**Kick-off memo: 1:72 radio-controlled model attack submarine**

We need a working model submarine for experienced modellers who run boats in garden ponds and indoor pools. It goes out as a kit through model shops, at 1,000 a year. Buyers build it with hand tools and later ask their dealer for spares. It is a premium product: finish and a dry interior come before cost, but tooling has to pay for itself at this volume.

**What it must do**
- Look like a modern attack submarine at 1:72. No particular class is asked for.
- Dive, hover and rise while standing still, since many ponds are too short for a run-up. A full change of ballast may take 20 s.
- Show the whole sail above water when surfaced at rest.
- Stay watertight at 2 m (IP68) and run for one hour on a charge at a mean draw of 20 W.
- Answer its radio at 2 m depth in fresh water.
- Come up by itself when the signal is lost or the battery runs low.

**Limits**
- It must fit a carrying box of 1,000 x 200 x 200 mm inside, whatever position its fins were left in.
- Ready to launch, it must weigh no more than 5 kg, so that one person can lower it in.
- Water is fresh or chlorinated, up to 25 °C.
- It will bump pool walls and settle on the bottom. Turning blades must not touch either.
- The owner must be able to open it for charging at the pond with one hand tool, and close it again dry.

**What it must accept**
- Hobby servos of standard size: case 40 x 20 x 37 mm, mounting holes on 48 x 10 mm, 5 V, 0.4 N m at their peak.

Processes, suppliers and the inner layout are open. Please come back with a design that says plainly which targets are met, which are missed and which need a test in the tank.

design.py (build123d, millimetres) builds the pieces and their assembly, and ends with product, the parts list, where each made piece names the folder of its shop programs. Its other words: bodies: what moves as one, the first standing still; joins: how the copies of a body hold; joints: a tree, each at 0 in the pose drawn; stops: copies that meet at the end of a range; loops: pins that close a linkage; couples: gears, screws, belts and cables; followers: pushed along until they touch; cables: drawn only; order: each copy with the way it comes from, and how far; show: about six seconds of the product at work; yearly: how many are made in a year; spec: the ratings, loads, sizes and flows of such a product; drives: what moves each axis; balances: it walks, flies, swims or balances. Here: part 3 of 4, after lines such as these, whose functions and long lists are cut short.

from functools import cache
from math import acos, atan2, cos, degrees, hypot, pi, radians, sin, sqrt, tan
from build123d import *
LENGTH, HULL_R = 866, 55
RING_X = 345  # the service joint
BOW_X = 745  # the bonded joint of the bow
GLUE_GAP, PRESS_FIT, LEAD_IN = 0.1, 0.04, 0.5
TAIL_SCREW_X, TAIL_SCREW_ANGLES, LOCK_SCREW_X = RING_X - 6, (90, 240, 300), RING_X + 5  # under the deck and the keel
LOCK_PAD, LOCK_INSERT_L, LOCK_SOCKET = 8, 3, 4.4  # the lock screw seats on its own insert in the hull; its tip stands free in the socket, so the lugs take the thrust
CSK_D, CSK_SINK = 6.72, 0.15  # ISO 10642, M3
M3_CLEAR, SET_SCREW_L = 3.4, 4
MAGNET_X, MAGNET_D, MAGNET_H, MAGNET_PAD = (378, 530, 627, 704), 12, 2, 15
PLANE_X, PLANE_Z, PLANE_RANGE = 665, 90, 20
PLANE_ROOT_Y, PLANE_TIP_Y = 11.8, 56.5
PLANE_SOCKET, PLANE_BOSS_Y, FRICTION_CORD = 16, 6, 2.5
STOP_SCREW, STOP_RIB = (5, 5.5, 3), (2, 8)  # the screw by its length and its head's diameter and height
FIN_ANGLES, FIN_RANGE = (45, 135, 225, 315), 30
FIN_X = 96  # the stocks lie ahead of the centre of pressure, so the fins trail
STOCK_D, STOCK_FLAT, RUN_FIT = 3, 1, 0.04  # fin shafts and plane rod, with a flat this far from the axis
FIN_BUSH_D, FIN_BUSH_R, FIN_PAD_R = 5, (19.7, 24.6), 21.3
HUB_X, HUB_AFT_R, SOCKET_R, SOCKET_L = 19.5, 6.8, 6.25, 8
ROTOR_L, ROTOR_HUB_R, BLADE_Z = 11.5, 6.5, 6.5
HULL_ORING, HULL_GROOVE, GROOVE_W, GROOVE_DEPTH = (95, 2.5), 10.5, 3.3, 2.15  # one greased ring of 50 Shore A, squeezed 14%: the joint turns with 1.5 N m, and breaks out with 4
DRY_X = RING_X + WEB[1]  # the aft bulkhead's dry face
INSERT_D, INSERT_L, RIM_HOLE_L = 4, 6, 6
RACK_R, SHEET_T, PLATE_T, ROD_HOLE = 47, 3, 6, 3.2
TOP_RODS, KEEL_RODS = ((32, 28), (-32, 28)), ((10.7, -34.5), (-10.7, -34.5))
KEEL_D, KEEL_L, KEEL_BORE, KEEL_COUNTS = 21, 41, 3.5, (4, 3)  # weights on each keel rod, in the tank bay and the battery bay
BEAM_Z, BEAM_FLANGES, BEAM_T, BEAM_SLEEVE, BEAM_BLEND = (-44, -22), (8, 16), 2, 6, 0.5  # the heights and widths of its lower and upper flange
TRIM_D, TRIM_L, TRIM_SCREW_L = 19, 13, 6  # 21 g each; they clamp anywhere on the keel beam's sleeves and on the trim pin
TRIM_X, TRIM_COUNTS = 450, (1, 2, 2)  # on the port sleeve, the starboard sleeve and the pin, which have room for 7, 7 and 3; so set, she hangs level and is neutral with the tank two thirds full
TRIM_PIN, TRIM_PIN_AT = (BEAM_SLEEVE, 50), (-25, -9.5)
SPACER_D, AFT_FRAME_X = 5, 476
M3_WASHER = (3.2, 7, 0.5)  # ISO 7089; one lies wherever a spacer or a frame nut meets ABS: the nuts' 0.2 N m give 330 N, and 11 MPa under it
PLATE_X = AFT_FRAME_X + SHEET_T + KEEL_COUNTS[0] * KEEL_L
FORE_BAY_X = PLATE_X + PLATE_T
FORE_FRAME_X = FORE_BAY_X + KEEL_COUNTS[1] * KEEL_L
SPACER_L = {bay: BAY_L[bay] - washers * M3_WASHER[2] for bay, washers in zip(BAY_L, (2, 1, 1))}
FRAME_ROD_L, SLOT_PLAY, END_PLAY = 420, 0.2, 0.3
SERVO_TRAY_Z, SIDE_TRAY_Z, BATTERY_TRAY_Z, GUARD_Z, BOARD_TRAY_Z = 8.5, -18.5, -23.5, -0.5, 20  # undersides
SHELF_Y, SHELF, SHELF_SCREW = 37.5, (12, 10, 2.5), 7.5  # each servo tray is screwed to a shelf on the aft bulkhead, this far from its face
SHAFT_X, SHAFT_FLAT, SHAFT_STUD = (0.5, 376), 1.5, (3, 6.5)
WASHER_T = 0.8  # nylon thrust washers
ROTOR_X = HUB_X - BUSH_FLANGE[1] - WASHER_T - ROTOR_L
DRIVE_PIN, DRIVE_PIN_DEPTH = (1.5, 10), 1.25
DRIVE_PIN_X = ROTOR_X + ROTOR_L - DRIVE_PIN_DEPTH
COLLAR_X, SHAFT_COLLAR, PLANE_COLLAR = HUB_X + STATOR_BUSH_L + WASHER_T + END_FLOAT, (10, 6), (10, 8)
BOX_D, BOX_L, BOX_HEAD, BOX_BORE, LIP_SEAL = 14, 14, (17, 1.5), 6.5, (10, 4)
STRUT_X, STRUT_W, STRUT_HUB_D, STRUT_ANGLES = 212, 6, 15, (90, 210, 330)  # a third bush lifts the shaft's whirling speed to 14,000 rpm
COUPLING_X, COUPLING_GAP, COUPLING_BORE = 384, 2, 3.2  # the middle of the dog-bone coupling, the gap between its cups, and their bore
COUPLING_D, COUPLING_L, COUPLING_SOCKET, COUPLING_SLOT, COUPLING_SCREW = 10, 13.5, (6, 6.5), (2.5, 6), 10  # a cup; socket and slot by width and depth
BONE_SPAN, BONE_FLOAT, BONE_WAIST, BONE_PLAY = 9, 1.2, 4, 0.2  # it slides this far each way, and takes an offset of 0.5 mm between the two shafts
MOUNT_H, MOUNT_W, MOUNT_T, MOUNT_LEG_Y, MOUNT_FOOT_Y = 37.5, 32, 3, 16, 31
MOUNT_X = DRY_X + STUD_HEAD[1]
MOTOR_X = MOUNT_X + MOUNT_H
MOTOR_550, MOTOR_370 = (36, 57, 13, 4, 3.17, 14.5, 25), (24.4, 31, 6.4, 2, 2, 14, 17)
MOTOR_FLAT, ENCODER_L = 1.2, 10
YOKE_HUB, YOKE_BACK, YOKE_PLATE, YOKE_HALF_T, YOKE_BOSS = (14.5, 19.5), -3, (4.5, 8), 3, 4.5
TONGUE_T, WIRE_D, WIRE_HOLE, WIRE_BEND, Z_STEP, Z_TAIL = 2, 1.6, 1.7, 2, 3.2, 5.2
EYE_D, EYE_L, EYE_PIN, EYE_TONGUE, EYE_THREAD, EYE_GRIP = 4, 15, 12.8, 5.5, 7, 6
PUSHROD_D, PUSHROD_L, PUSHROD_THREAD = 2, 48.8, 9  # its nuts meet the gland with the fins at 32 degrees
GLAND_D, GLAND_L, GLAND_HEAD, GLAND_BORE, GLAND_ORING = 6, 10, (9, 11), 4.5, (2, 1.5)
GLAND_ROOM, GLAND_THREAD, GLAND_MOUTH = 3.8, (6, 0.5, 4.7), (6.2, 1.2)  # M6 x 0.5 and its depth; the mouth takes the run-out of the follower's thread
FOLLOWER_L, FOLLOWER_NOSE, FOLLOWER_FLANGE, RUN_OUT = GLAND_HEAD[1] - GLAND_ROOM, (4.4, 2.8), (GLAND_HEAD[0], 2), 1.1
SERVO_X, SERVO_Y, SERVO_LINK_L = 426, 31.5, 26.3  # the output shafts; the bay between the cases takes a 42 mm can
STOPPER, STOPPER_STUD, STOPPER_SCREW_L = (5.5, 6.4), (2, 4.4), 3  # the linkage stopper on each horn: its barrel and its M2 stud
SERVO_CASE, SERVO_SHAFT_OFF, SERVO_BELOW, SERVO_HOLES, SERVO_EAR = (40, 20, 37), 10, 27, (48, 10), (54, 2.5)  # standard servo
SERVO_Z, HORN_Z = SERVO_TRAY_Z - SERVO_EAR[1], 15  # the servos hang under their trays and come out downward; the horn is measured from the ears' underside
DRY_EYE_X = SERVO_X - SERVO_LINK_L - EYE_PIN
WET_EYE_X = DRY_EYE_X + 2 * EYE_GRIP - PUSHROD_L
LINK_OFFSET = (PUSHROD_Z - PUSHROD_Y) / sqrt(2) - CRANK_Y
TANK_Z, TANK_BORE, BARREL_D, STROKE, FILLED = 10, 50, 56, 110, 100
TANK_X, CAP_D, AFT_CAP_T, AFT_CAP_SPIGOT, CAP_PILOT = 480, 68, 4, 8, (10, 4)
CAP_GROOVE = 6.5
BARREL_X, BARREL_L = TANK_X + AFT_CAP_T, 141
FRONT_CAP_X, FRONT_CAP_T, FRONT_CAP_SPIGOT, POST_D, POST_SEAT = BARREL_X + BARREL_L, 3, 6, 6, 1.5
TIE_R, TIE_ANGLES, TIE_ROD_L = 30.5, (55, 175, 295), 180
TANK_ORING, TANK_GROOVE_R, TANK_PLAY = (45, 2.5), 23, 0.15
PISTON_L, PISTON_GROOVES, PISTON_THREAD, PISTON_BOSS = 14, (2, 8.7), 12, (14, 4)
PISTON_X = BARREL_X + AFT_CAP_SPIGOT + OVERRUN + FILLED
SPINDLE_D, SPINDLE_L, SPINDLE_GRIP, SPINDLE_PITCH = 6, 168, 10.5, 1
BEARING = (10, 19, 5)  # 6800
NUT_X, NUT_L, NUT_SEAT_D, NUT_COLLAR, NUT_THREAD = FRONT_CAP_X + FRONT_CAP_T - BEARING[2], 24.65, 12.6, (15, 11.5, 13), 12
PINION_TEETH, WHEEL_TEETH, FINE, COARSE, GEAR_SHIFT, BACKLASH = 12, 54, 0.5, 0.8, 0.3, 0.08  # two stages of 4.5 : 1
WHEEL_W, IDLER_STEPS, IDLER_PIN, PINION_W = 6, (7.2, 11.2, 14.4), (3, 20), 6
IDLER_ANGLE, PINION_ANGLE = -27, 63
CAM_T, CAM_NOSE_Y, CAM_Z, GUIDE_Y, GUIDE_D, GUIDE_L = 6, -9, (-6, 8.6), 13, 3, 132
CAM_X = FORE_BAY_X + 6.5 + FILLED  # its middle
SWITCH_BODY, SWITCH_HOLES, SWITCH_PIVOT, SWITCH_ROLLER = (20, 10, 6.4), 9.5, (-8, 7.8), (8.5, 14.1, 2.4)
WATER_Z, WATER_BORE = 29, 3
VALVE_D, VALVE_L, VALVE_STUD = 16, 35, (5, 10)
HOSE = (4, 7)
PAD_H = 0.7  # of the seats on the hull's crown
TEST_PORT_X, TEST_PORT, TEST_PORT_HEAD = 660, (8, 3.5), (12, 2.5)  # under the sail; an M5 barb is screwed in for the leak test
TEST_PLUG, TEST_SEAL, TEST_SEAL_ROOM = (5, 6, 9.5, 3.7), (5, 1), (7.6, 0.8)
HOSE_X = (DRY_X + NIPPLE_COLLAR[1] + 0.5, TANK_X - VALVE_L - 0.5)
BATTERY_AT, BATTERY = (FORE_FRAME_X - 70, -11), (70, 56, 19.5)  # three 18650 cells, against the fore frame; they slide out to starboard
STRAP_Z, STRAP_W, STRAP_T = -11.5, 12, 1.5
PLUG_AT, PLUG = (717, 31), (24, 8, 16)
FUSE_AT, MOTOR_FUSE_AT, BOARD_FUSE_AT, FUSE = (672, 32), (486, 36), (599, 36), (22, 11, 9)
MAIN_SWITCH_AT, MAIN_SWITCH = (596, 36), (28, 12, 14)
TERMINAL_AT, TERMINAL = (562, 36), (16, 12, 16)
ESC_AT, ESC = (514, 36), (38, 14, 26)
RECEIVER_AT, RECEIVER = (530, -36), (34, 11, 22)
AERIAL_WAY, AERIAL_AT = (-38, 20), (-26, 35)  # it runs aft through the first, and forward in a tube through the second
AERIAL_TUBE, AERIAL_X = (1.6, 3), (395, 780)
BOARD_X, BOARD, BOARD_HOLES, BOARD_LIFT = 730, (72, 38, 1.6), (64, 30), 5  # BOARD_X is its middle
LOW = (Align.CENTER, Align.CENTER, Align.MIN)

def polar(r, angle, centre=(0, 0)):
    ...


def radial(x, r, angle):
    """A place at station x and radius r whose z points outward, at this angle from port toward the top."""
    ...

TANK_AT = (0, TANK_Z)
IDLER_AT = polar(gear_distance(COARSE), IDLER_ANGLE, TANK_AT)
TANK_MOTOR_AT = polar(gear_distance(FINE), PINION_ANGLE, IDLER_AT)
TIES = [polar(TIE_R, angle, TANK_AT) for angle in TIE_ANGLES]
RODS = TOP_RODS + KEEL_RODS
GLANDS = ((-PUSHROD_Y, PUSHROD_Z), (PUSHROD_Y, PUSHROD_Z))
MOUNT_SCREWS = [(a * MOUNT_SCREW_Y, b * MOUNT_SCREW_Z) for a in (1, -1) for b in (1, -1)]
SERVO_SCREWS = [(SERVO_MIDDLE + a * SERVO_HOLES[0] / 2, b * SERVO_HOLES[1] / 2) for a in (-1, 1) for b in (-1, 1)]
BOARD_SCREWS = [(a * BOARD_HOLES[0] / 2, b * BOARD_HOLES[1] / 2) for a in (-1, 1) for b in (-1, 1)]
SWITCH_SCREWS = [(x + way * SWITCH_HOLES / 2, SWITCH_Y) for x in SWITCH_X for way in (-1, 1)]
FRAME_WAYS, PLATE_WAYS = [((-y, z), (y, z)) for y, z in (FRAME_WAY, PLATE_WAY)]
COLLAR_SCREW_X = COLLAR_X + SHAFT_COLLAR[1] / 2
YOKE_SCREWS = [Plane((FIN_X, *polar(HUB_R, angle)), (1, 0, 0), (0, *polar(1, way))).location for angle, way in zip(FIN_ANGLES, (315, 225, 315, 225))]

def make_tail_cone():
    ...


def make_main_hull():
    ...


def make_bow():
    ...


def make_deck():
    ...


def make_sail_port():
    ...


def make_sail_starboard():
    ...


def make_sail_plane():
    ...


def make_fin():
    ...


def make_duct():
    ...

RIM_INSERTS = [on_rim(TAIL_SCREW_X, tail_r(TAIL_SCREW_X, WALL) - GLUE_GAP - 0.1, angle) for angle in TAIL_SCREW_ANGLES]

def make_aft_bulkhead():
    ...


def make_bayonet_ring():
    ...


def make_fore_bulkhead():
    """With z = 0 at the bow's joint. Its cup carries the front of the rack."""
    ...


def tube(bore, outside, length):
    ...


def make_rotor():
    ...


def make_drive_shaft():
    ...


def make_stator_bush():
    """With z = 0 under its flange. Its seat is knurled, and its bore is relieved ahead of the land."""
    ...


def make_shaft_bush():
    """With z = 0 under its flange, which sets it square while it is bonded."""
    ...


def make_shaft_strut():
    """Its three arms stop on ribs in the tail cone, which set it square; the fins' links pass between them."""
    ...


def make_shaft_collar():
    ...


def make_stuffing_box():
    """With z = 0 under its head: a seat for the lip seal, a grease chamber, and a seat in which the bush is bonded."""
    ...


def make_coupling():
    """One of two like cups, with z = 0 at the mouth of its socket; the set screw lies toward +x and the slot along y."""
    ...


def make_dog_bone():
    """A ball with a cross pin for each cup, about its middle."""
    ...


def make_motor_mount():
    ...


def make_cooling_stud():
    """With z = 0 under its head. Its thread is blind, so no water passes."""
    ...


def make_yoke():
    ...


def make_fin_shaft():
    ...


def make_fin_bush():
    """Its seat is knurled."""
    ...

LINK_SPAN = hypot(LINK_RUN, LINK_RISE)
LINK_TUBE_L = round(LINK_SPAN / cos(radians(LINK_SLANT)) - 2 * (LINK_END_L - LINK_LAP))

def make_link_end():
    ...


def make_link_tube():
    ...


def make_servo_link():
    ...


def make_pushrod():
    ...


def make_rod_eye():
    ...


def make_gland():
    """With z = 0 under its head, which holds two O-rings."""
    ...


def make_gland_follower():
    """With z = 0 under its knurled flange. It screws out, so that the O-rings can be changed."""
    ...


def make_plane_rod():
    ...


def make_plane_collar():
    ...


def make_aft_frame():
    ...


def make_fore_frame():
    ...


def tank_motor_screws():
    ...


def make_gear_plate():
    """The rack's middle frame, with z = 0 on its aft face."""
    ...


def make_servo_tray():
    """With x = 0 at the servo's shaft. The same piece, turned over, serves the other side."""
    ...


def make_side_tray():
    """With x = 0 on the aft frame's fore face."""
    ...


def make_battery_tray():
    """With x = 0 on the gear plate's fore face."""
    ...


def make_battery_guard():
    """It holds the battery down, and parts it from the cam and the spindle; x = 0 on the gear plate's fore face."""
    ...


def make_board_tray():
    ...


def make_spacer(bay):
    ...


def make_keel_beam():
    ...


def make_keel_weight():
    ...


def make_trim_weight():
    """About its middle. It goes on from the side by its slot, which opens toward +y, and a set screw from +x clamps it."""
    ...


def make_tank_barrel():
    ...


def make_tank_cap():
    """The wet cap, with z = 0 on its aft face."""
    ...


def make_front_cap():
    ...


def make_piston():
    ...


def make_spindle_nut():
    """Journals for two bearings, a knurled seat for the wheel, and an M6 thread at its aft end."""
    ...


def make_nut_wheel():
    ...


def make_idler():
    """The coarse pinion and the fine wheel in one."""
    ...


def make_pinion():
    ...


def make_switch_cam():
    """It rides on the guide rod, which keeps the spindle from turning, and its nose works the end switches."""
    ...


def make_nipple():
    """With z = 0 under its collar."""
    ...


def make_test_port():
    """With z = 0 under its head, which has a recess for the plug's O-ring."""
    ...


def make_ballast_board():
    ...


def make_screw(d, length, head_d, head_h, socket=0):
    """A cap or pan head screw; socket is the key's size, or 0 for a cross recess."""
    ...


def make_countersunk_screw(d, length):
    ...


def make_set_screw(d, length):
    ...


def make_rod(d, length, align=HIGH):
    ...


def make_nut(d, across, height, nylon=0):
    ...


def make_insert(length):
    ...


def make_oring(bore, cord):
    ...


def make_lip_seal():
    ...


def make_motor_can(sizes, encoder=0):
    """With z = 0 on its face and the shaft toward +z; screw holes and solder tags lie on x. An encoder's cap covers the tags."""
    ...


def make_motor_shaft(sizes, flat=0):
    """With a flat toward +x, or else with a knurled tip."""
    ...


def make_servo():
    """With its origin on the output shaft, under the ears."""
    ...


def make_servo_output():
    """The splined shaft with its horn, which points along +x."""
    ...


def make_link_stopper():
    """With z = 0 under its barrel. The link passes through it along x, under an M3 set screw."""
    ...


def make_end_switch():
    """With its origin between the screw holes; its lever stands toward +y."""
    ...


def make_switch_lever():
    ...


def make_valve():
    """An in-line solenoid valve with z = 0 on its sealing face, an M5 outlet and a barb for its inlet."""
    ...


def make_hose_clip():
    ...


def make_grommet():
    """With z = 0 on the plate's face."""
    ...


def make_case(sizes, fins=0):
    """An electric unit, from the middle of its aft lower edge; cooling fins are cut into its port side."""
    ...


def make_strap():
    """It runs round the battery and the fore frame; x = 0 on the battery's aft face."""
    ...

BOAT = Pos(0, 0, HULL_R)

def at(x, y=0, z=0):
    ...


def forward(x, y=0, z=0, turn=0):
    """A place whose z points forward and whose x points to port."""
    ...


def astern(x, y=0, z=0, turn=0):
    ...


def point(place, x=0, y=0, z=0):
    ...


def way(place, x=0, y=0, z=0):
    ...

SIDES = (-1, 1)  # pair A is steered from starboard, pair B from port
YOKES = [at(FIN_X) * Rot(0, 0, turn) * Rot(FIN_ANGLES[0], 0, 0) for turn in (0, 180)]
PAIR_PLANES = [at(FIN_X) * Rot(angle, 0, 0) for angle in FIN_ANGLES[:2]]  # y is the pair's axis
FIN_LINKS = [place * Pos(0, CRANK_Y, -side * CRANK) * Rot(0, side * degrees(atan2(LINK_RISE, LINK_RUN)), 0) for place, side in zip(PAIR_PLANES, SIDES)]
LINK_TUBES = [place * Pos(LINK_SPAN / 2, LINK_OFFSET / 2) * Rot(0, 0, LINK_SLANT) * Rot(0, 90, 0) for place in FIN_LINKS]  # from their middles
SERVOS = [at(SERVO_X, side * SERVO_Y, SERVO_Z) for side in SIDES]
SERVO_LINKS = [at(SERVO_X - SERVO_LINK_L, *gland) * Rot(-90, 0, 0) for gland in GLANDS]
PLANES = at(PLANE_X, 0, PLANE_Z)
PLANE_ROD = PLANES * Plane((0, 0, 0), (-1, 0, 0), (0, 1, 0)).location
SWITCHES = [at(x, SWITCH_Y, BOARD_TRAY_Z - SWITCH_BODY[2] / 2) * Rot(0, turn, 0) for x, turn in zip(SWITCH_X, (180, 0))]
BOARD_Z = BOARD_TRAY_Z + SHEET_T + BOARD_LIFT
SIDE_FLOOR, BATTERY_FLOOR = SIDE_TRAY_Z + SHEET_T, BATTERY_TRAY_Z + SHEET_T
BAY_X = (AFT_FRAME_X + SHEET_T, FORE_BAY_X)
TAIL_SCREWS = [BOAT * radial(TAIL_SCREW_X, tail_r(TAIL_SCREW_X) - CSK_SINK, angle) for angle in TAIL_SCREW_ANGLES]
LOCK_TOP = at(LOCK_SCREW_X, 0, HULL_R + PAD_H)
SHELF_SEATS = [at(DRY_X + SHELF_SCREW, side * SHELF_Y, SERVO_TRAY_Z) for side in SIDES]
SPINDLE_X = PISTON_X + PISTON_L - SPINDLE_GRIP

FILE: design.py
CUPS = [astern(COUPLING_X - COUPLING_GAP / 2, turn=-90), forward(COUPLING_X + COUPLING_GAP / 2, turn=-90)]
STOPPERS = [at(SERVO_X, *spot) * Pos(0, 0, TONGUE_T / 2 + GLUE_GAP) for spot in GLANDS]
TEST_PORT_TOP = at(TEST_PORT_X, 0, HULL_R + PAD_H + TEST_PORT_HEAD[1])
TRIM_PITCH = TRIM_L + 0.5
TRIMS = [facing(TRIM_X + k * TRIM_PITCH, *spot, turn=-90) for facing, spot, count in zip((astern, forward), KEEL_RODS, TRIM_COUNTS) for k in range(count)]  # slots inboard, screws down
TRIMS += [forward(FORE_BAY_X + 2 + TRIM_L / 2 + k * TRIM_PITCH, *TRIM_PIN_AT, turn=180) for k in range(TRIM_COUNTS[2])]  # screws to starboard

if __name__ == "__main__":
    fin, fin_shaft, fin_bush, yoke, sail_plane = make_fin(), make_fin_shaft(), make_fin_bush(), make_yoke(), make_sail_plane()
    link_end, link_tube, servo_link = make_link_end(), make_link_tube(), make_servo_link()
    pushrod, rod_eye, gland, follower = make_pushrod(), make_rod_eye(), make_gland(), make_gland_follower()
    servo, servo_output, servo_tray, side_tray = make_servo(), make_servo_output(), make_servo_tray(), make_side_tray()
    shaft_bush, nipple, keel_weight, trim_weight = make_shaft_bush(), make_nipple(), make_keel_weight(), make_trim_weight()
    spacers, coupling, cooling_stud = {bay: make_spacer(bay) for bay in SPACER_L}, make_coupling(), make_cooling_stud()
    end_switch, switch_lever, hose_clip, grommet = make_end_switch(), make_switch_lever(), make_hose_clip(), make_grommet()
    pan_screws, switch_screw = {length: make_screw(3, length, 5.6, 2.4) for length in (6, 8, 10)}, make_screw(2, 12, 4, 1.6)
    mount_screw, tail_screw, set_screw = make_screw(3, 8, 5.5, 3, 2.5), make_countersunk_screw(3, 6), make_set_screw(3, SET_SCREW_L)
    nut_m2, nut_m3, nut_m6, washer_m3, thrust_washer = make_nut(2, 4, 1.6), make_nut(3, 5.5, 2.4, 1.6), make_nut(6, 10, 3), tube(*M3_WASHER), tube(4.3, 9, WASHER_T)
    frame_rod, tie_rod, long_insert, short_insert = make_rod(3, FRAME_ROD_L), make_rod(3, TIE_ROD_L), make_insert(INSERT_L), make_insert(4)
    tank_oring, gland_oring, friction_ring = make_oring(*TANK_ORING), make_oring(*GLAND_ORING), make_oring(STOCK_D, FRICTION_CORD)
    inner_ring, outer_ring, magnet = tube(BEARING[0], 12.9, BEARING[2]), tube(13.1, BEARING[1], BEARING[2]), make_rod(MAGNET_D, MAGNET_H, LOW)
    board_spacer, board_screw, fuse = tube(ROD_HOLE, 6, BOARD_LIFT), make_countersunk_screw(3, 16), make_case(FUSE)
    link_stopper, stopper_screw, trim_screw = make_link_stopper(), make_set_screw(3, STOPPER_SCREW_L), make_set_screw(3, TRIM_SCREW_L)
    bearings = [forward(x, *TANK_AT) for x in (NUT_X, NUT_X + NUT_L - BEARING[2])]

    assembly = Compound(children=[
        BOAT * make_tail_cone(),  # Tail cone-1
        at(RING_X) * make_main_hull(),  # Main hull-1
        at(BOW_X) * make_bow(),  # Bow-1
        BOAT * make_deck(),  # Deck-1
        at(PLANE_X) * make_sail_port(),  # Sail port-1
        at(PLANE_X) * make_sail_starboard(),  # Sail starboard-1
        *[PLANES * Rot(turn, 0, 0) * sail_plane for turn in (0, 180)],  # Sail plane
        PLANE_ROD * Pos(0, 0, -PLANE_ROOT_Y - PLANE_SOCKET) * make_plane_rod(),  # Plane rod-1
        PLANE_ROD * Pos(0, 0, -PLANE_COLLAR[1] / 2) * make_plane_collar(),  # Plane collar-1
        astern(PLANE_X - STOCK_FLAT - STOP_SCREW[0], 0, PLANE_Z) * make_screw(3, *STOP_SCREW, 2.5),  # Stop screw-1
        *[PLANE_ROD * Pos(0, 0, side * (PLANE_COLLAR[1] / 2 + PLANE_BOSS_Y) / 2) * friction_ring for side in SIDES],  # Friction ring
        *[at(x, 0, HULL_R + z) * magnet for z in (0, MAGNET_H) for x in MAGNET_X],  # Deck magnet
        forward(RING_X) * make_aft_bulkhead(),  # Aft bulkhead-1
        forward(RING_X) * make_bayonet_ring(),  # Bayonet ring-1
        forward(BOW_X) * make_fore_bulkhead(),  # Fore bulkhead-1
        forward(RING_X + HULL_GROOVE + GROOVE_W / 2) * make_oring(*HULL_ORING),  # Hull O-ring-1
        *[forward(RING_X) * place * short_insert for place in RIM_INSERTS],  # Rim insert
        *[forward(DRY_X, *spot) * long_insert for spot in RODS],  # Face insert
        *[place * tail_screw for place in TAIL_SCREWS],  # Tail screw
        LOCK_TOP * make_insert(LOCK_INSERT_L),  # Lock insert-1
        LOCK_TOP * pan_screws[8],  # Lock screw-1

        BOAT * make_duct(),  # Duct-1
        forward(ROTOR_X, turn=90) * make_rotor(),  # Rotor-1
        forward(SHAFT_X[0], turn=-90) * make_drive_shaft(),  # Drive shaft-1
        at(DRIVE_PIN_X, DRIVE_PIN[1] / 2) * Rot(90, 0, 0) * make_rod(*DRIVE_PIN, LOW),  # Drive pin-1
        astern(ROTOR_X) * washer_m3,  # Rotor washer-1
        astern(ROTOR_X - M3_WASHER[2]) * nut_m3,  # Rotor nut-1
        forward(HUB_X) * make_stator_bush(),  # Stator bush-1
        *[forward(x) * shaft_bush for x in (DRY_X - BOX_L, STRUT_X)],  # Shaft bush
        forward(STRUT_X) * make_shaft_strut(),  # Shaft strut-1
        *[forward(x) * thrust_washer for x in (ROTOR_X + ROTOR_L, COLLAR_X - WASHER_T)],  # Thrust washer
        forward(COLLAR_X, turn=-90) * make_shaft_collar(),  # Shaft collar-1
        forward(DRY_X) * make_stuffing_box(),  # Stuffing box-1
        forward(DRY_X + BOX_HEAD[1] - LIP_SEAL[1]) * make_lip_seal(),  # Lip seal-1
        *[place * coupling for place in CUPS],  # Coupling
        forward(COUPLING_X, turn=-90) * make_dog_bone(),  # Dog bone-1
        *[BOAT * radial(x, flat + SET_SCREW_L, 270) * set_screw for x, flat in ((COLLAR_SCREW_X, SHAFT_FLAT), *[(COUPLING_X + side * (COUPLING_GAP / 2 + COUPLING_SCREW), MOTOR_FLAT) for side in SIDES])],  # Shaft set screw
        *[forward(DRY_X, *spot) * cooling_stud for spot in MOUNT_SCREWS],  # Cooling stud
        at(MOUNT_X) * make_motor_mount(),  # Motor mount-1
        *[forward(MOUNT_X + MOUNT_T, *spot) * mount_screw for spot in MOUNT_SCREWS],  # Mount screw
        astern(MOTOR_X) * make_motor_can(MOTOR_550),  # Drive motor-1
        astern(MOTOR_X, turn=-90) * make_motor_shaft(MOTOR_550, MOTOR_FLAT),  # Drive motor shaft-1
        *[astern(MOTOR_X - MOUNT_T, side * MOTOR_550[6] / 2) * pan_screws[6] for side in SIDES],  # Motor screw

        *[at(FIN_X) * Rot(angle, 0, 0) * fin for angle in FIN_ANGLES[:2]],  # Upper fin
        *[at(FIN_X) * Rot(angle, 0, 0) * fin for angle in FIN_ANGLES[2:]],  # Lower fin
        *[BOAT * radial(FIN_X, YOKE_HUB[0], angle) * fin_shaft for angle in FIN_ANGLES],  # Fin shaft
        *[BOAT * radial(FIN_X, FIN_BUSH_R[0], angle) * fin_bush for angle in FIN_ANGLES],  # Fin bush
        *[place * yoke for place in YOKES],  # Yoke
        *[BOAT * place * Pos(0, 0, STOCK_FLAT + SET_SCREW_L) * set_screw for place in YOKE_SCREWS],  # Yoke set screw
        *[place * end * link_end for end in (Pos(), Pos(LINK_SPAN, LINK_OFFSET) * Rot(0, 0, 180)) for place in FIN_LINKS],  # Link end
        *[place * Pos(0, 0, -LINK_TUBE_L / 2) * link_tube for place in LINK_TUBES],  # Link tube

        *[forward(WET_EYE_X - EYE_GRIP, *spot) * pushrod for spot in GLANDS],  # Pushrod
        *[astern(WET_EYE_X, *spot, turn=angle) * rod_eye for spot, angle in zip(GLANDS, FIN_ANGLES)],  # Rod eye
        *[forward(DRY_EYE_X, *spot, turn=90) * rod_eye for spot in GLANDS],  # Rod eye
        *[forward(x, *spot) * nut_m2 for x in (WET_EYE_X, DRY_EYE_X - 1.6) for spot in GLANDS],  # Eye nut
        *[forward(DRY_X, *spot) * gland for spot in GLANDS],  # Gland
        *[forward(DRY_X + share * GLAND_ROOM, *spot) * gland_oring for share in (0.25, 0.75) for spot in GLANDS],  # Gland O-ring
        *[astern(DRY_X + GLAND_HEAD[1], *spot) * follower for spot in GLANDS],  # Gland follower
        *[place * servo_link for place in SERVO_LINKS],  # Servo link
        *[place * link_stopper for place in STOPPERS],  # Link stopper
        *[place * Pos(0, 0, -TONGUE_T - 2 * GLUE_GAP - 1.6) * nut_m2 for place in STOPPERS],  # Stopper nut
        *[at(SERVO_X, *spot) * Pos(0, 0, Z_STEP + WIRE_D / 2 + STOPPER_SCREW_L) * stopper_screw for spot in GLANDS],  # Stopper screw
        *[place * servo for place in SERVOS],  # Servo
        *[place * Rot(0, 0, -90 * side) * servo_output for place, side in zip(SERVOS, SIDES)],  # Servo output
        *[place * Pos(*spot) * Rot(180, 0, 0) * pan_screws[10] for place in SERVOS for spot in SERVO_SCREWS],  # Servo screw
        *[place * Pos(*spot, SERVO_EAR[1] + SHEET_T) * nut_m3 for place in SERVOS for spot in SERVO_SCREWS],  # Servo nut

        at(SERVO_X, 0, SERVO_TRAY_Z + SHEET_T) * Rot(180, 0, 0) * servo_tray,  # Servo tray-1
        at(SERVO_X, 0, SERVO_TRAY_Z) * servo_tray,  # Servo tray-2
        *[place * Pos(0, 0, SHEET_T) * pan_screws[10] for place in SHELF_SEATS],  # Tray screw
        *[place * Pos(0, 0, -SHELF[2]) * Rot(180, 0, 0) * nut_m3 for place in SHELF_SEATS],  # Tray nut
        at(BAY_X[0], 0, SIDE_FLOOR) * Rot(180, 0, 0) * side_tray,  # Side tray-1
        at(BAY_X[0], 0, SIDE_TRAY_Z) * side_tray,  # Side tray-2
        at(FORE_BAY_X, 0, BATTERY_TRAY_Z) * make_battery_tray(),  # Battery tray-1
        at(FORE_BAY_X, 0, GUARD_Z) * make_battery_guard(),  # Battery guard-1
        at(FORE_BAY_X, 0, BOARD_TRAY_Z) * make_board_tray(),  # Board tray-1
        forward(AFT_FRAME_X) * make_aft_frame(),  # Aft frame-1
        forward(PLATE_X) * make_gear_plate(),  # Gear plate-1
        *[forward(PLATE_X, *spot) * grommet for spot in PLATE_WAYS],  # Grommet
        forward(FORE_FRAME_X) * make_fore_frame(),  # Fore frame-1
        *[forward(DRY_X - INSERT_L + FRAME_ROD_L, *spot) * frame_rod for spot in RODS],  # Frame rod
        *[forward(FORE_FRAME_X + SHEET_T, *spot) * washer_m3 for spot in RODS],  # Frame washer
        *[forward(FORE_FRAME_X + SHEET_T + M3_WASHER[2], *spot) * nut_m3 for spot in RODS],  # Frame nut
        forward(DRY_X) * make_keel_beam(),  # Keel beam-1
        *[forward(x, *spot) * washer_m3 for x in (DRY_X, AFT_FRAME_X - M3_WASHER[2], BAY_X[0], FORE_FRAME_X - M3_WASHER[2]) for spot in TOP_RODS],  # Spacer washer
        *[forward(DRY_X + M3_WASHER[2], *spot) * spacers["motor"] for spot in TOP_RODS],  # Motor bay spacer
        *[forward(BAY_X[0] + M3_WASHER[2], *spot) * spacers["tank"] for spot in TOP_RODS],  # Tank bay spacer
        *[forward(BAY_X[1], *spot) * spacers["battery"] for spot in TOP_RODS],  # Battery bay spacer
        *[forward(x + k * KEEL_L, *spot) * keel_weight for x, count in zip(BAY_X, KEEL_COUNTS) for k in range(count) for spot in KEEL_RODS],  # Keel weight
        *[place * trim_weight for place in TRIMS],  # Trim weight
        *[place * Plane.YZ.offset(BEAM_SLEEVE / 2 + TRIM_SCREW_L).location * trim_screw for place in TRIMS],  # Trim screw
        forward(PLATE_X, *TRIM_PIN_AT) * make_rod(*TRIM_PIN, LOW),  # Trim pin-1

        forward(TANK_X, *TANK_AT) * make_tank_cap(),  # Tank cap-1
        forward(BARREL_X, *TANK_AT) * make_tank_barrel(),  # Tank barrel-1
        forward(FRONT_CAP_X, *TANK_AT) * make_front_cap(),  # Front cap-1
        forward(PISTON_X, *TANK_AT) * make_piston(),  # Piston-1
        forward(TANK_X + CAP_GROOVE + GROOVE_W / 2, *TANK_AT) * tank_oring,  # Cap O-ring-1
        *[forward(PISTON_X + z + GROOVE_W / 2, *TANK_AT) * tank_oring for z in PISTON_GROOVES],  # Piston O-ring
        forward(SPINDLE_X + SPINDLE_L, *TANK_AT) * make_rod(SPINDLE_D, SPINDLE_L),  # Spindle-1
        *[forward(x, *TANK_AT) * nut_m6 for x in (PISTON_X + PISTON_L, CAM_X - CAM_T / 2 - 3, CAM_X + CAM_T / 2)],  # Spindle lock nut
        at(CAM_X, *TANK_AT) * make_switch_cam(),  # Switch cam-1
        forward(PLATE_X, GUIDE_Y, TANK_Z) * make_rod(GUIDE_D, GUIDE_L, LOW),  # Guide rod-1
        forward(NUT_X, *TANK_AT) * make_spindle_nut(),  # Spindle nut-1
        *[place * inner_ring for place in bearings],  # Nut bearing inner ring
        *[place * outer_ring for place in bearings],  # Nut bearing outer ring
        forward(NUT_X + NUT_COLLAR[1] - WHEEL_W, *TANK_AT, turn=IDLER_ANGLE + 180 / WHEEL_TEETH) * make_nut_wheel(),  # Nut wheel-1
        forward(PLATE_X - END_PLAY - IDLER_STEPS[2], *IDLER_AT, turn=IDLER_ANGLE + 180) * make_idler(),  # Idler gear-1
        forward(FORE_BAY_X - IDLER_PIN[1], *IDLER_AT) * make_rod(*IDLER_PIN, LOW),  # Idler pin-1
        forward(FORE_BAY_X - MOTOR_370[5], *TANK_MOTOR_AT, turn=PINION_ANGLE + 180) * make_pinion(),  # Pinion-1
        astern(FORE_BAY_X, *TANK_MOTOR_AT, turn=90) * make_motor_can(MOTOR_370, ENCODER_L),  # Tank motor-1
        astern(FORE_BAY_X, *TANK_MOTOR_AT) * make_motor_shaft(MOTOR_370),  # Tank motor shaft-1
        *[astern(PLATE_X + POST_SEAT, *spot) * pan_screws[8] for spot in tank_motor_screws()],  # Tank motor screw
        *[forward((TANK_X + FORE_BAY_X + TIE_ROD_L) / 2, *spot) * tie_rod for spot in TIES],  # Tie rod
        *[place * nut_m3 for place in [astern(TANK_X, *spot) for spot in TIES] + [forward(FORE_BAY_X, *spot) for spot in TIES]],  # Tie nut
        *[place * end_switch for place in SWITCHES],  # End switch
        *[place * switch_lever for place in SWITCHES],  # End switch lever
        *[at(*spot, BOARD_TRAY_Z + SHEET_T) * switch_screw for spot in SWITCH_SCREWS],  # Switch screw
        *[at(*spot, BOARD_TRAY_Z - SWITCH_BODY[2] - 1.6) * nut_m2 for spot in SWITCH_SCREWS],  # Switch nut

        forward(DRY_X, 0, WATER_Z) * nipple,  # Nipple-1
        at(TEST_PORT_X, 0, HULL_R + PAD_H) * make_test_port(),  # Test port-1
        TEST_PORT_TOP * Pos(0, 0, -TEST_SEAL_ROOM[1] / 2) * make_oring(*TEST_SEAL),  # Test O-ring-1
        TEST_PORT_TOP * make_screw(*TEST_PLUG),  # Test plug-1
        forward(HOSE_X[0], 0, WATER_Z) * tube(*HOSE, HOSE_X[1] - HOSE_X[0]),  # Water hose-1
        *[forward(x, 0, WATER_Z) * hose_clip for x in (HOSE_X[0] + 0.5, HOSE_X[1] - 4.5)],  # Hose clip
        forward(TANK_X, 0, WATER_Z) * make_valve(),  # Solenoid valve-1
        forward(TANK_X - 0.4, 0, WATER_Z) * make_oring(VALVE_STUD[0], 1),  # Valve O-ring-1

        at(*BATTERY_AT, BATTERY_FLOOR) * make_case(BATTERY),  # Battery-1
        at(*BATTERY_AT, STRAP_Z) * make_strap(),  # Battery strap-1
        at(*PLUG_AT, BATTERY_FLOOR) * make_case(PLUG),  # Battery plug-1
        at(*FUSE_AT, BATTERY_FLOOR) * fuse,  # Fuse-1
        at(*MOTOR_FUSE_AT, SIDE_FLOOR) * fuse,  # Motor fuse-1
        at(*BOARD_FUSE_AT, SIDE_FLOOR + MAIN_SWITCH[2]) * fuse,  # Board fuse-1
        at(*MAIN_SWITCH_AT, SIDE_FLOOR) * make_case(MAIN_SWITCH),  # Magnetic switch-1
        at(*TERMINAL_AT, SIDE_FLOOR) * make_case(TERMINAL),  # Terminal block-1
        at(*ESC_AT, SIDE_FLOOR) * make_case(ESC, fins=6),  # Speed controller-1
        at(*RECEIVER_AT, SIDE_FLOOR) * make_case(RECEIVER),  # Receiver-1
        forward(AERIAL_X[0], *AERIAL_AT) * tube(*AERIAL_TUBE, AERIAL_X[1] - AERIAL_X[0]),  # Aerial tube-1
        at(BOARD_X, 0, BOARD_Z) * make_ballast_board(),  # Ballast board-1
        *[at(BOARD_X + x, y, BOARD_Z - BOARD_LIFT) * board_spacer for x, y in BOARD_SCREWS],  # Board spacer
        *[at(BOARD_X + x, y, BOARD_TRAY_Z + CSK_SINK) * Rot(180, 0, 0) * board_screw for x, y in BOARD_SCREWS],  # Board screw
        *[at(BOARD_X + x, y, BOARD_Z + BOARD[2]) * nut_m3 for x, y in BOARD_SCREWS],  # Board nut
    ])


# The product

def copies(name, *numbers):
    return [f"{name}-{number}" for number in numbers or (1,)]


def put(name, numbers=(1,), source=None, travel=20, **words):
    """A step of the order; a name that starts with @ is a group."""
    names = [name] if name[0] == "@" else copies(name, *numbers)
    return {"put": names, **({"from": list(source), "travel": travel} if source else {}), **words}


def group(name, *steps):
    return {"group": name, "steps": list(steps)}


def unit(names, source, travel):
    return {"put": names, "from": list(source), "travel": travel}


def made(folder, material, finish, **words):
    return {"folder": folder, "material": material, "finish": finish, **words}


def bought(name, grams, finish, material="ABS", **words):
    return {"bought": name, "grams": grams, "finish": finish, "material": material, **words}


def thread(male, d, pitch, start, end):
    return {"male": male, "d": d, "pitch": pitch, "from": list(start), "to": list(end)}


def motor_holes(sizes):
    return [thread(False, 3, 0.5, (side * sizes[6] / 2, 0, 0), (side * sizes[6] / 2, 0, -4.5)) for side in SIDES]


def hinge(name, on, moves, place, axis, **words):
    return {"name": name, "type": "hinge", "on": on, "moves": moves, "at": point(place), "axis": way(place, *axis), **words}


FORE, AFT, UP, DOWN, PORT, STARBOARD = (1, 0, 0), (-1, 0, 0), (0, 0, 1), (0, 0, -1), (0, 1, 0), (0, -1, 0)
outward = lambda angle: (0, *[round(v, 5) for v in polar(1, angle)])
GREY, RED, SHEET, NYLON = "#6482ab paint", "#7d2622 paint", "light grey plastic", "white plastic"
BRASS, STAINLESS, ACETAL, ALUMINIUM, MILD_STEEL = "brass C360", "stainless steel 304", "acetal (POM)", "aluminium 6061-T6", "free-cutting steel 11SMnPb30"
MARINE_STAINLESS, SPRING_WIRE = "stainless steel 316", "stainless spring steel 301"
DRIVE_MOTOR = "brushed DC motor 550, 12 V 30 W 8000 rpm, with suppression capacitors"
TANK_MOTOR = "brushed DC motor 370, 12 V 6 W 11000 rpm, with Hall encoder, knurled shaft and suppression capacitors"
SERVO = "standard servo 40 g, 5 V, 0.4 N m, with potentiometer and horn"
END_SWITCH = "roller lever microswitch 20 x 10 x 6.4, 3 A"
PAIRS = ((1, "A"), (2, "B"))
GEAR_RATIO = WHEEL_TEETH / PINION_TEETH

pieces = {
    "Tail cone": made("tail_cone", "ABS", GREY), "Main hull": made("main_hull", "ABS", GREY), "Bow": made("bow", "ABS", GREY),
    "Deck": made("deck", "ABS", GREY), "Duct": made("duct", "ABS", GREY), "Sail plane": made("sail_plane", "ABS", GREY),
    "Sail port": made("sail_port", "ABS", GREY), "Sail starboard": made("sail_starboard", "ABS", GREY),
    "Upper fin": made("fin", "ABS", GREY), "Lower fin": made("fin", "ABS", RED),
    "Aft bulkhead": made("aft_bulkhead", "ABS", NYLON), "Fore bulkhead": made("fore_bulkhead", "ABS", NYLON), "Bayonet ring": made("bayonet_ring", "ABS", NYLON),
    "Plane rod": made("plane_rod", MARINE_STAINLESS, "stainless steel"), "Plane collar": made("plane_collar", BRASS, "brass"),
    "Rotor": made("rotor", "PA6-GF30", "black plastic"), "Drive shaft": made("drive_shaft", STAINLESS, "stainless steel"),
    "Shaft bush": made("shaft_bush", "phosphor bronze", "bronze"), "Shaft collar": made("shaft_collar", BRASS, "brass"), "Shaft strut": made("shaft_strut", "ABS", SHEET),
    "Coupling": made("coupling", BRASS, "brass"), "Dog bone": made("dog_bone", "PA6", NYLON),
    "Stator bush": made("stator_bush", "phosphor bronze", "bronze"), "Stuffing box": made("stuffing_box", BRASS, "brass"), "Motor mount": made("motor_mount", ALUMINIUM, "aluminium"),
    "Cooling stud": made("cooling_stud", ALUMINIUM, "aluminium"),
    "Fin shaft": made("fin_shaft", MARINE_STAINLESS, "stainless steel"), "Fin bush": made("fin_bush", ACETAL, NYLON), "Yoke": made("yoke", MARINE_STAINLESS, "stainless steel"),
    "Link end": made("link_end", SPRING_WIRE, "stainless steel"), "Link tube": made("link_tube", ALUMINIUM, "aluminium"), "Servo link": made("servo_link", SPRING_WIRE, "stainless steel"),
    "Pushrod": made("pushrod", SPRING_WIRE, "stainless steel", threads=[thread(True, PUSHROD_D, 0.4, (0, 0, z), (0, 0, z + PUSHROD_THREAD)) for z in (0, PUSHROD_L - PUSHROD_THREAD)]),
    "Rod eye": made("rod_eye", BRASS, "brass", threads=[thread(False, PUSHROD_D, 0.4, (0, 0, 0), (0, 0, EYE_THREAD))]),
    "Gland": made("gland", BRASS, "brass", threads=[thread(False, *GLAND_THREAD[:2], (0, 0, GLAND_HEAD[1] - GLAND_MOUTH[1]), (0, 0, GLAND_HEAD[1] - GLAND_THREAD[2]))]),
    "Gland follower": made("gland_follower", BRASS, "brass", threads=[thread(True, *GLAND_THREAD[:2], (0, 0, RUN_OUT), (0, 0, FOLLOWER_L - FOLLOWER_NOSE[1]))]),
    "Nipple": made("nipple", BRASS, "brass"), "Test port": made("test_port", BRASS, "brass"),
    "Servo tray": made("servo_tray", "ABS", SHEET), "Side tray": made("side_tray", "ABS", SHEET), "Battery tray": made("battery_tray", "ABS", SHEET),
    "Board tray": made("board_tray", "ABS", SHEET), "Aft frame": made("aft_frame", "ABS", SHEET), "Fore frame": made("fore_frame", "ABS", SHEET),
    "Battery guard": made("battery_guard", "ABS", SHEET), "Gear plate": made("gear_plate", ALUMINIUM, "aluminium"),
    "Keel weight": made("keel_weight", MILD_STEEL, "zinc steel"), "Trim weight": made("trim_weight", MILD_STEEL, "zinc steel"),
    "Keel beam": made("keel_beam", ALUMINIUM, "aluminium"), "Motor bay spacer": made("motor_bay_spacer", ALUMINIUM, "aluminium"),
    "Tank bay spacer": made("tank_bay_spacer", ALUMINIUM, "aluminium"), "Battery bay spacer": made("battery_bay_spacer", ALUMINIUM, "aluminium"),
    "Tank cap": made("tank_cap", ACETAL, NYLON), "Tank barrel": made("tank_barrel", "acrylic", "clear"), "Front cap": made("front_cap", "PA6-GF30", "black plastic"),
    "Piston": made("piston", ACETAL, NYLON, threads=[thread(False, SPINDLE_D, SPINDLE_PITCH, (0, 0, PISTON_L), (0, 0, PISTON_L - PISTON_THREAD))]),
    "Switch cam": made("switch_cam", ACETAL, NYLON),
    "Spindle nut": made("spindle_nut", BRASS, "brass", threads=[thread(False, SPINDLE_D, SPINDLE_PITCH, (0, 0, 0), (0, 0, NUT_THREAD))]),
    "Nut wheel": made("nut_wheel", ACETAL, NYLON), "Idler gear": made("idler_gear", "PA6", NYLON), "Pinion": made("pinion", BRASS, "brass"),
    "Ballast board": made("ballast_board", "FR4", "green"),

    "Drive motor": bought(DRIVE_MOTOR, 210, "zinc steel", "steel", threads=motor_holes(MOTOR_550)), "Drive motor shaft": bought(DRIVE_MOTOR, 4.7, "steel", "steel"),
    "Tank motor": bought(TANK_MOTOR, 56, "zinc steel", "steel", threads=motor_holes(MOTOR_370)), "Tank motor shaft": bought(TANK_MOTOR, 1.2, "steel", "steel"),
    "Servo": bought(SERVO, 38, "black plastic"), "Servo output": bought(SERVO, 2, NYLON, "PA6"),
    "End switch": bought(END_SWITCH, 2, "black plastic"), "End switch lever": bought(END_SWITCH, 0.3, "stainless steel", STAINLESS),
    "Solenoid valve": bought("in-line solenoid valve 12 V 2 W, normally closed, 3 mm bore, M5 outlet", 28, "black plastic", threads=[thread(True, VALVE_STUD[0], 0.8, (0, 0, 0), (0, 0, VALVE_STUD[1]))]),
    "Water hose": bought("silicone hose 4 x 7", 2, "clear", "silicone"), "Aerial tube": bought("nylon guide tube 1.6 x 3", 2.2, NYLON, "PA6"),
    "Link stopper": bought("pushrod linkage stopper for 1.6 mm wire, M2 stud", 1.1, "brass", BRASS,
                           threads=[thread(True, STOPPER_STUD[0], 0.4, (0, 0, -1.5), (0, 0, -STOPPER_STUD[1])), thread(False, 3, 0.5, (0, 0, STOPPER[1]), (0, 0, TONGUE_T + GLUE_GAP))]),
    "Grommet": bought("rubber grommet, bore 7, for a 9 mm hole in a 6 mm panel", 0.4, "black rubber", "rubber NBR"),
    "Hose clip": bought("spring hose clip 7 mm", 0.5, "stainless steel", SPRING_WIRE), "Lip seal": bought("shaft lip seal 4 x 10 x 4, NBR", 0.5, "black rubber", "rubber NBR"),
    "Battery": bought("lithium-ion battery 3S 11.1 V 3 Ah 15 A, with protection board and thermistor", 155, "#1f4fa8 plastic"),
    "Battery strap": bought("hook-and-loop strap 12 mm", 2, "black fabric", "fabric"), "Battery plug": bought("XT60 keyed plug and socket, 30 A", 7, "yellow plastic", "PA6"),
    "Fuse": bought("blade fuse 15 A in an in-line holder", 6, "black plastic"), "Magnetic switch": bought("magnetic main switch, latching, 12 V 20 A", 10, "black plastic"),
    "Motor fuse": bought("blade fuse 5 A in an in-line holder", 6, "black plastic"), "Board fuse": bought("blade fuse 2 A in an in-line holder", 6, "black plastic"),
    "Terminal block": bought("screw terminal block, 2 poles, 24 A", 6, NYLON, "PA6"),
    "Speed controller": bought("brushed speed controller 60 A, 2S to 3S, with 5 V 3 A receiver supply", 36, "#c0281e plastic"),
    "Receiver": bought("radio receiver 40 MHz, 4 channels, with failsafe", 12, "black plastic"),
    "Guide rod": bought("ground stainless rod 3 h6 x 132", 7.4, "stainless steel", STAINLESS), "Board spacer": bought("nylon spacer 3.2 x 6 x 5", 0.1, NYLON, "PA6"),
    **{name: {"bought": size} for name, size in {
        "Hull O-ring": "ORING 95x2.5", "Cap O-ring": "ORING 45x2.5", "Piston O-ring": "ORING 45x2.5", "Gland O-ring": "ORING 2x1.5", "Valve O-ring": "ORING 5x1", "Test O-ring": "ORING 5x1",
        "Friction ring": "ORING 3x2.5", "Deck magnet": "MAGNET 12x2", "Rim insert": "INSERT M3x4", "Lock insert": "INSERT M3x3", "Face insert": "INSERT M3x6", "Thrust washer": "NYLON M4",
        "Nut bearing inner ring": "BEARING 6800", "Nut bearing outer ring": "BEARING 6800"}.items()},
    **{name: {"bought": size, "material": STAINLESS, "finish": "stainless steel"} for name, size in {
        "Idler pin": "ISO2338 3x20", "Mount screw": "ISO4762 M3x8", "Motor screw": "ISO7045 M3x6", "Tank motor screw": "ISO7045 M3x8", "Servo screw": "ISO7045 M3x10", "Servo nut": "ISO10511 M3",
        "Board screw": "ISO10642 M3x16", "Board nut": "ISO10511 M3", "Switch screw": "ISO7045 M2x12", "Switch nut": "ISO4032 M2",
        "Tray screw": "ISO7045 M3x10", "Tray nut": "ISO10511 M3", "Spacer washer": "ISO7089 M3", "Frame washer": "ISO7089 M3", "Frame nut": "ISO10511 M3", "Tie nut": "ISO10511 M3", "Spindle lock nut": "ISO4035 M6",
        "Tail screw": "ISO10642 M3x6", "Lock screw": "ISO7045 M3x8", "Stop screw": "ISO4762 M3x5", "Shaft set screw": "ISO4026 M3x4", "Yoke set screw": "ISO4026 M3x4",
        "Drive pin": "ISO2338 1.5x10", "Rotor washer": "ISO7089 M3", "Rotor nut": "ISO10511 M3", "Eye nut": "ISO4032 M2",
        "Stopper nut": "ISO4032 M2", "Stopper screw": "ISO4026 M3x3", "Trim screw": "ISO4026 M3x6", "Trim pin": "ISO2338 6x50", "Test plug": "ISO7045 M5x6",
        "Frame rod": f"ROD M3x{FRAME_ROD_L}", "Tie rod": f"ROD M3x{TIE_ROD_L}", "Spindle": f"ROD M6x{SPINDLE_L}"}.items()},
}

bodies = {
    "hull": ["Main hull-1"],
    "rotor": ["Rotor-1", "Drive shaft-1", "Drive pin-1", "Rotor washer-1", "Rotor nut-1", "Shaft collar-1", *copies("Coupling", 1, 2), "Drive motor shaft-1", *copies("Shaft set screw", 1, 2, 3)],
    "sail planes": ["Plane rod-1", "Plane collar-1", "Stop screw-1", *copies("Sail plane", 1, 2)],
    "piston": ["Piston-1", "Spindle-1", "Switch cam-1", *copies("Piston O-ring", 1, 2), *copies("Spindle lock nut", 1, 2, 3)],
    "spindle nut": ["Spindle nut-1", "Nut wheel-1", *copies("Nut bearing inner ring", 1, 2)],
    "dog bone": ["Dog bone-1"], "idler": ["Idler gear-1"], "tank rotor": ["Tank motor shaft-1", "Pinion-1"],
    "empty lever": ["End switch lever-1"], "full lever": ["End switch lever-2"],
}
joints = [
    hinge("rotor", "hull", "rotor", at(ROTOR_X), FORE),
    {"name": "dog bone", "type": "slide", "on": "rotor", "moves": "dog bone", "at": point(at(COUPLING_X)), "axis": list(FORE), "range": [-BONE_FLOAT, BONE_FLOAT]},
    hinge("sail planes", "hull", "sail planes", PLANES, PORT, range=[-PLANE_RANGE, PLANE_RANGE], holds_by=["Friction ring-1", "Plane collar-1"]),
    {"name": "ballast piston", "type": "slide", "on": "hull", "moves": "piston", "at": point(at(PISTON_X, *TANK_AT)), "axis": list(FORE), "range": [-FILLED, STROKE - FILLED]},
    hinge("spindle nut", "hull", "spindle nut", at(NUT_X, *TANK_AT), FORE),
    hinge("idler", "hull", "idler", at(PLATE_X, *IDLER_AT), FORE),
    hinge("tank rotor", "hull", "tank rotor", at(PLATE_X, *TANK_MOTOR_AT), FORE),
    *[hinge(f"{end} switch", "hull", f"{end} lever", place * Pos(*SWITCH_PIVOT), DOWN, range=[0, 14]) for end, place in zip(("empty", "full"), SWITCHES)],
]
loops = []
for (n, pair), side, axis, fin_link_place, servo_place, servo_link_place, spot in zip(PAIRS, SIDES, PAIR_PLANES, FIN_LINKS, SERVOS, SERVO_LINKS, GLANDS):
    bodies |= {
        f"fins {pair}": [f"Yoke-{n}", f"Upper fin-{n}", f"Lower fin-{n}", *copies("Fin shaft", n, n + 2), *copies("Yoke set screw", n, n + 2)],
        f"fin link {pair}": [f"Link tube-{n}", *copies("Link end", n, n + 2)], f"horn {pair}": [f"Servo output-{n}"],
        f"servo link {pair}": [f"{name}-{n}" for name in ("Servo link", "Link stopper", "Stopper nut", "Stopper screw")],
        f"pushrod {pair}": [f"Pushrod-{n}", *copies("Rod eye", n, n + 2), *copies("Eye nut", n, n + 2)],
    }
    joints += [
        hinge(f"fins {pair}", "hull", f"fins {pair}", axis, PORT, range=[-FIN_RANGE, FIN_RANGE]),
        hinge(f"fin link {pair}", f"fins {pair}", f"fin link {pair}", fin_link_place, PORT),
        {"name": f"pushrod {pair}", "type": "slide", "on": "hull", "moves": f"pushrod {pair}", "at": point(at(DRY_X, *spot)), "axis": list(FORE)},
        hinge(f"servo link {pair}", f"pushrod {pair}", f"servo link {pair}", servo_link_place, PORT),
        hinge(f"servo {pair}", "hull", f"horn {pair}", servo_place * Pos(0, 0, HORN_Z - 5), UP),
    ]
    loops += [
        {"between": [f"fin link {pair}", f"pushrod {pair}"], "at": point(at(WET_EYE_X - EYE_PIN, *spot)), "axis": way(axis, *PORT)},
        {"between": [f"servo link {pair}", f"horn {pair}"], "at": point(at(SERVO_X, *spot)), "axis": list(UP)},
    ]

# Set screws other than the trim weights', motor, mount and tail screws, the stop screw, the frame rods, the gland followers and the plain nuts take a thread-locker that is safe on plastics.
joins = [
    *[[a, b, "glue"] for a, b in (
        ("Bayonet ring-1", "Main hull-1"), ("Fore bulkhead-1", "Main hull-1"), ("Bow-1", "Fore bulkhead-1"), ("Duct-1", "Tail cone-1"), ("Guide rod-1", "Gear plate-1"),
        ("Idler pin-1", "Gear plate-1"), ("Trim pin-1", "Gear plate-1"), ("Shaft strut-1", "Tail cone-1"), ("Shaft bush-1", "Stuffing box-1"), ("Shaft bush-2", "Shaft strut-1"),
        ("Test port-1", "Main hull-1"), ("Aerial tube-1", "Fore frame-1"), ("Battery guard-1", "Fore frame-1"),
        ("Sail port-1", "Sail starboard-1"), ("Sail port-1", "Deck-1"), ("Sail starboard-1", "Deck-1"), ("Battery tray-1", "Fore frame-1"), ("Board tray-1", "Fore frame-1"))],
    *[[name, "Aft bulkhead-1", "glue"] for name in ("Stuffing box-1", *copies("Gland", 1, 2), "Nipple-1", *copies("Cooling stud", 1, 2, 3, 4))],
    *[[name, "Aft frame-1", "glue"] for name in copies("Servo tray", 1, 2) + copies("Side tray", 1, 2)],
    *[[name, "Plane rod-1", "glue"] for name in copies("Sail plane", 1, 2)],
    *[[f"{fins} fin-{n}", f"Fin shaft-{n + skip}", "glue"] for fins, skip in (("Upper", 0), ("Lower", 2)) for n in (1, 2)],
    *[[f"Link end-{n + skip}", f"Link tube-{n}", "glue"] for skip in (0, 2) for n in (1, 2)],
    *[[name, "Board tray-1", "glue"] for name in copies("Board screw", 1, 2, 3, 4)],
    *[join for n in (1, 2, 3, 4) for join in ([f"Deck magnet-{n}", "Main hull-1", "glue"], [f"Deck magnet-{n + 4}", "Deck-1", "glue"], [f"Deck magnet-{n}", f"Deck magnet-{n + 4}", "magnet"])],
    # The electric units are stuck on with double-sided foam tape, and peel off again
    *[[name, seat, "glue"] for seat, names in (
        ("Side tray-1", ["Receiver-1"]), ("Side tray-2", ["Motor fuse-1", "Speed controller-1", "Terminal block-1", "Magnetic switch-1"]),
        ("Magnetic switch-1", ["Board fuse-1"]), ("Battery tray-1", ["Fuse-1", "Battery plug-1"])) for name in names],
    *[[name, "Aft bulkhead-1", "press"] for name in copies("Rim insert", 1, 2, 3) + copies("Face insert", 1, 2, 3, 4)],  # melted in with a hot tip
    ["Lock insert-1", "Main hull-1", "press"],  # melted in flush
    *[[name, "Tail cone-1", "press"] for name in copies("Fin bush", 1, 2, 3, 4)],
    *[[name, "Spindle nut-1", "press"] for name in ("Nut wheel-1", *copies("Nut bearing inner ring", 1, 2))],
    *[[a, b, "press"] for a, b in (("Stator bush-1", "Duct-1"), ("Lip seal-1", "Stuffing box-1"), ("Pinion-1", "Tank motor shaft-1"))],
    *[[name, "Gear plate-1", "snap"] for name in copies("Grommet", 1, 2)],
    *[[name, "Water hose-1", "clamp"] for name in copies("Hose clip", 1, 2)],
    # The hose is stretched over barbs
    ["Water hose-1", "Nipple-1", "press"], ["Water hose-1", "Solenoid valve-1", "press"],
    ["Battery strap-1", "Battery-1", "tie"],  # closed by its own hooks and loops
]


def steering_steps(n):
    """One yoke with its linkage goes into the cone and is held through the hatch, while its two fins go in and are tightened."""
    along_tube = way(LINK_TUBES[n - 1], z=1)
    # A Z-bend is tilted and hooked through its eye
    steps = [group(f"linkage {n}", put("Yoke", [n]), put("Link end", [n], in_place="threaded"), put("Link tube", [n], along_tube, 30),
                   group(f"pushrod {n}", put("Rod eye", [n]), put("Link end", [n + 2], in_place="threaded"), group(f"rod {n}", put("Pushrod", [n]), put("Eye nut", [n], AFT)), put(f"@rod {n}", source=FORE)),
                   put(f"@pushrod {n}", source=along_tube, travel=30)),
             put(f"@linkage {n}", path=[[60, 0, 0], [220, 12 * SIDES[n - 1], 0]])]
    for fins, k in (("Upper", n), ("Lower", n + 2)):
        out = outward(FIN_ANGLES[k - 1])
        steps += [group(f"fin {k}", put("Fin shaft", [k]), put(f"{fins} fin", [n], out, 40)), put(f"@fin {k}", source=out, travel=30)]
    return steps + [put("Yoke set screw", [n, n + 2], way(YOKE_SCREWS[n - 1], z=1), 25)]


def keel_steps(bay):
    first = 2 * sum(KEEL_COUNTS[:bay])
    return [put("Keel weight", [first + 2 * k + 1, first + 2 * k + 2], FORE, FRAME_ROD_L) for k in range(KEEL_COUNTS[bay])]


def trim_steps():
    """The trim weights go onto the finished rack."""
    on_sleeves, steps = sum(TRIM_COUNTS[:2]), []
    for n, place in enumerate(TRIMS, 1):
        entry = {"source": way(place, y=-1), "travel": 40} if n <= on_sleeves else {"path": [[55, 0, 0], [0, -40, 0]]}
        steps += [put("Trim weight", [n], **entry), put("Trim screw", [n], way(place, x=1))]
    return steps


order = [
    put("Aft bulkhead"), put("Face insert", range(1, 5), FORE),
    *[put("Rim insert", [n], outward(angle)) for n, angle in enumerate(TAIL_SCREW_ANGLES, 1)],
    put("Hull O-ring", [1], FORE, 30),
    group("box", put("Stuffing box"), put("Shaft bush", [1], AFT), put("Lip seal", [1], FORE)), put("@box", source=FORE, travel=30),
    put("Gland", [1, 2], FORE), put("Nipple", [1], FORE), put("Cooling stud", range(1, 5), FORE, 45),
    group("tail", put("Tail cone"), *[put("Fin bush", [n], outward(angle)) for n, angle in enumerate(FIN_ANGLES, 1)], *steering_steps(2), *steering_steps(1),
          group("strut", put("Shaft strut"), put("Shaft bush", [2], AFT)), put("@strut", source=FORE, travel=190)),
    # The pushrods are guided into the empty glands while the cone still stands 25 mm off; their O-rings go on afterwards
    put("@tail", source=AFT, travel=110), *[put("Tail screw", [n], outward(angle)) for n, angle in enumerate(TAIL_SCREW_ANGLES, 1)],
    put("Gland O-ring", [1, 2], FORE, 30), put("Gland O-ring", [3, 4], FORE, 30), put("Gland follower", [1, 2], FORE, 30),
    group("pump-jet", put("Duct"), put("Stator bush", [1], AFT, 45),
          group("shaft", put("Drive shaft"), put("Drive pin", [1], PORT), put("Rotor", [1], AFT), put("Rotor washer", [1], AFT), put("Rotor nut", [1], AFT), put("Thrust washer", [1], FORE, 380)),
          put("@shaft", source=AFT, travel=390), put("Thrust washer", [2], FORE, 350), put("Shaft collar", [1], FORE, 350), put("Shaft set screw", [1], DOWN)),
    put("@pump-jet", source=AFT, travel=360), put("Coupling", [1], FORE), put("Shaft set screw", [2], DOWN), put("Dog bone", [1], FORE),
    group("drive", put("Motor mount"), unit(["Drive motor-1", "Drive motor shaft-1"], FORE, 20), put("Motor screw", [1, 2], AFT, 40), put("Coupling", [2], AFT, 35), put("Shaft set screw", [3], DOWN)),
    put("@drive", source=FORE, travel=30), put("Mount screw", range(1, 5), FORE, 100),
    put("Eye nut", [3, 4], FORE), put("Rod eye", [3, 4], FORE),

    # A servo's link is hooked into its eye like the fins' links
    *[step for (n, _), side in zip(PAIRS, SIDES) for step in (
        put("Servo link", [n], in_place="threaded"),
        group(f"servo {n}", put("Servo tray", [n]), unit([f"Servo-{n}", f"Servo output-{n}"], DOWN, 20), *[put(name, range(4 * n - 3, 4 * n + 1), end, 30) for name, end in (("Servo screw", DOWN), ("Servo nut", UP))],
              put("Link stopper", [n], UP), put("Stopper nut", [n], path=[[0, 0, -2.2], [0, -10 * side, 0]])),
        put(f"@servo {n}", source=FORE, travel=100), put("Tray nut", [n], DOWN, 10), put("Tray screw", [n], UP, 30), put("Stopper screw", [n], UP))],
    put("Water hose", [1], FORE), put("Hose clip", [1], FORE, 100), put("Hose clip", [2], FORE),  # a clip waits on its hose, and is slid over the barb once that is in
    put("Frame rod", range(1, 5), FORE, 120), put("Keel beam", [1], FORE, FRAME_ROD_L),
    put("Spacer washer", [1, 2], FORE, FRAME_ROD_L), put("Motor bay spacer", [1, 2], FORE, FRAME_ROD_L), put("Spacer washer", [3, 4], FORE, 310),
    put("Aft frame", [1], FORE, 310), *keel_steps(0), put("Spacer washer", [5, 6], FORE, 310), put("Tank bay spacer", [1, 2], FORE, 310),
    put("Side tray", [1, 2], FORE),
    group("tank", put("Gear plate"), put("Grommet", [1, 2], FORE), put("Idler pin", [1], AFT), put("Trim pin", [1], AFT, 55), unit(["Tank motor-1", "Tank motor shaft-1"], FORE, 20), put("Tank motor screw", [1, 2], AFT), put("Pinion", [1], AFT), put("Idler gear", [1], AFT),
          group("nut", put("Spindle nut"), put("Nut wheel", [1], AFT), *[unit([f"Nut bearing inner ring-{n}", f"Nut bearing outer ring-{n}"], side, 10) for n, side in ((1, AFT), (2, FORE))]),
          put("@nut", source=AFT, travel=25), put("Front cap", [1], AFT, 25),
          group("piston", put("Piston"), put("Piston O-ring", [1], AFT), put("Piston O-ring", [2], FORE), put("Spindle", [1], FORE), put("Spindle lock nut", [1], FORE, SPINDLE_L)),
          put("@piston", source=AFT, travel=SPINDLE_L), put("Tank barrel", [1], AFT, 40),
          group("wet cap", put("Tank cap"), put("Cap O-ring", [1], FORE), put("Valve O-ring", [1], AFT), put("Solenoid valve", [1], AFT)), put("@wet cap", source=AFT),
          put("Tie rod", [1, 2, 3], AFT, 180), put("Tie nut", [1, 2, 3], AFT), put("Tie nut", [4, 5, 6], FORE),
          put("Spindle lock nut", [2], FORE, 30), put("Switch cam", [1], FORE), put("Spindle lock nut", [3], FORE), put("Guide rod", [1], FORE, 140)),
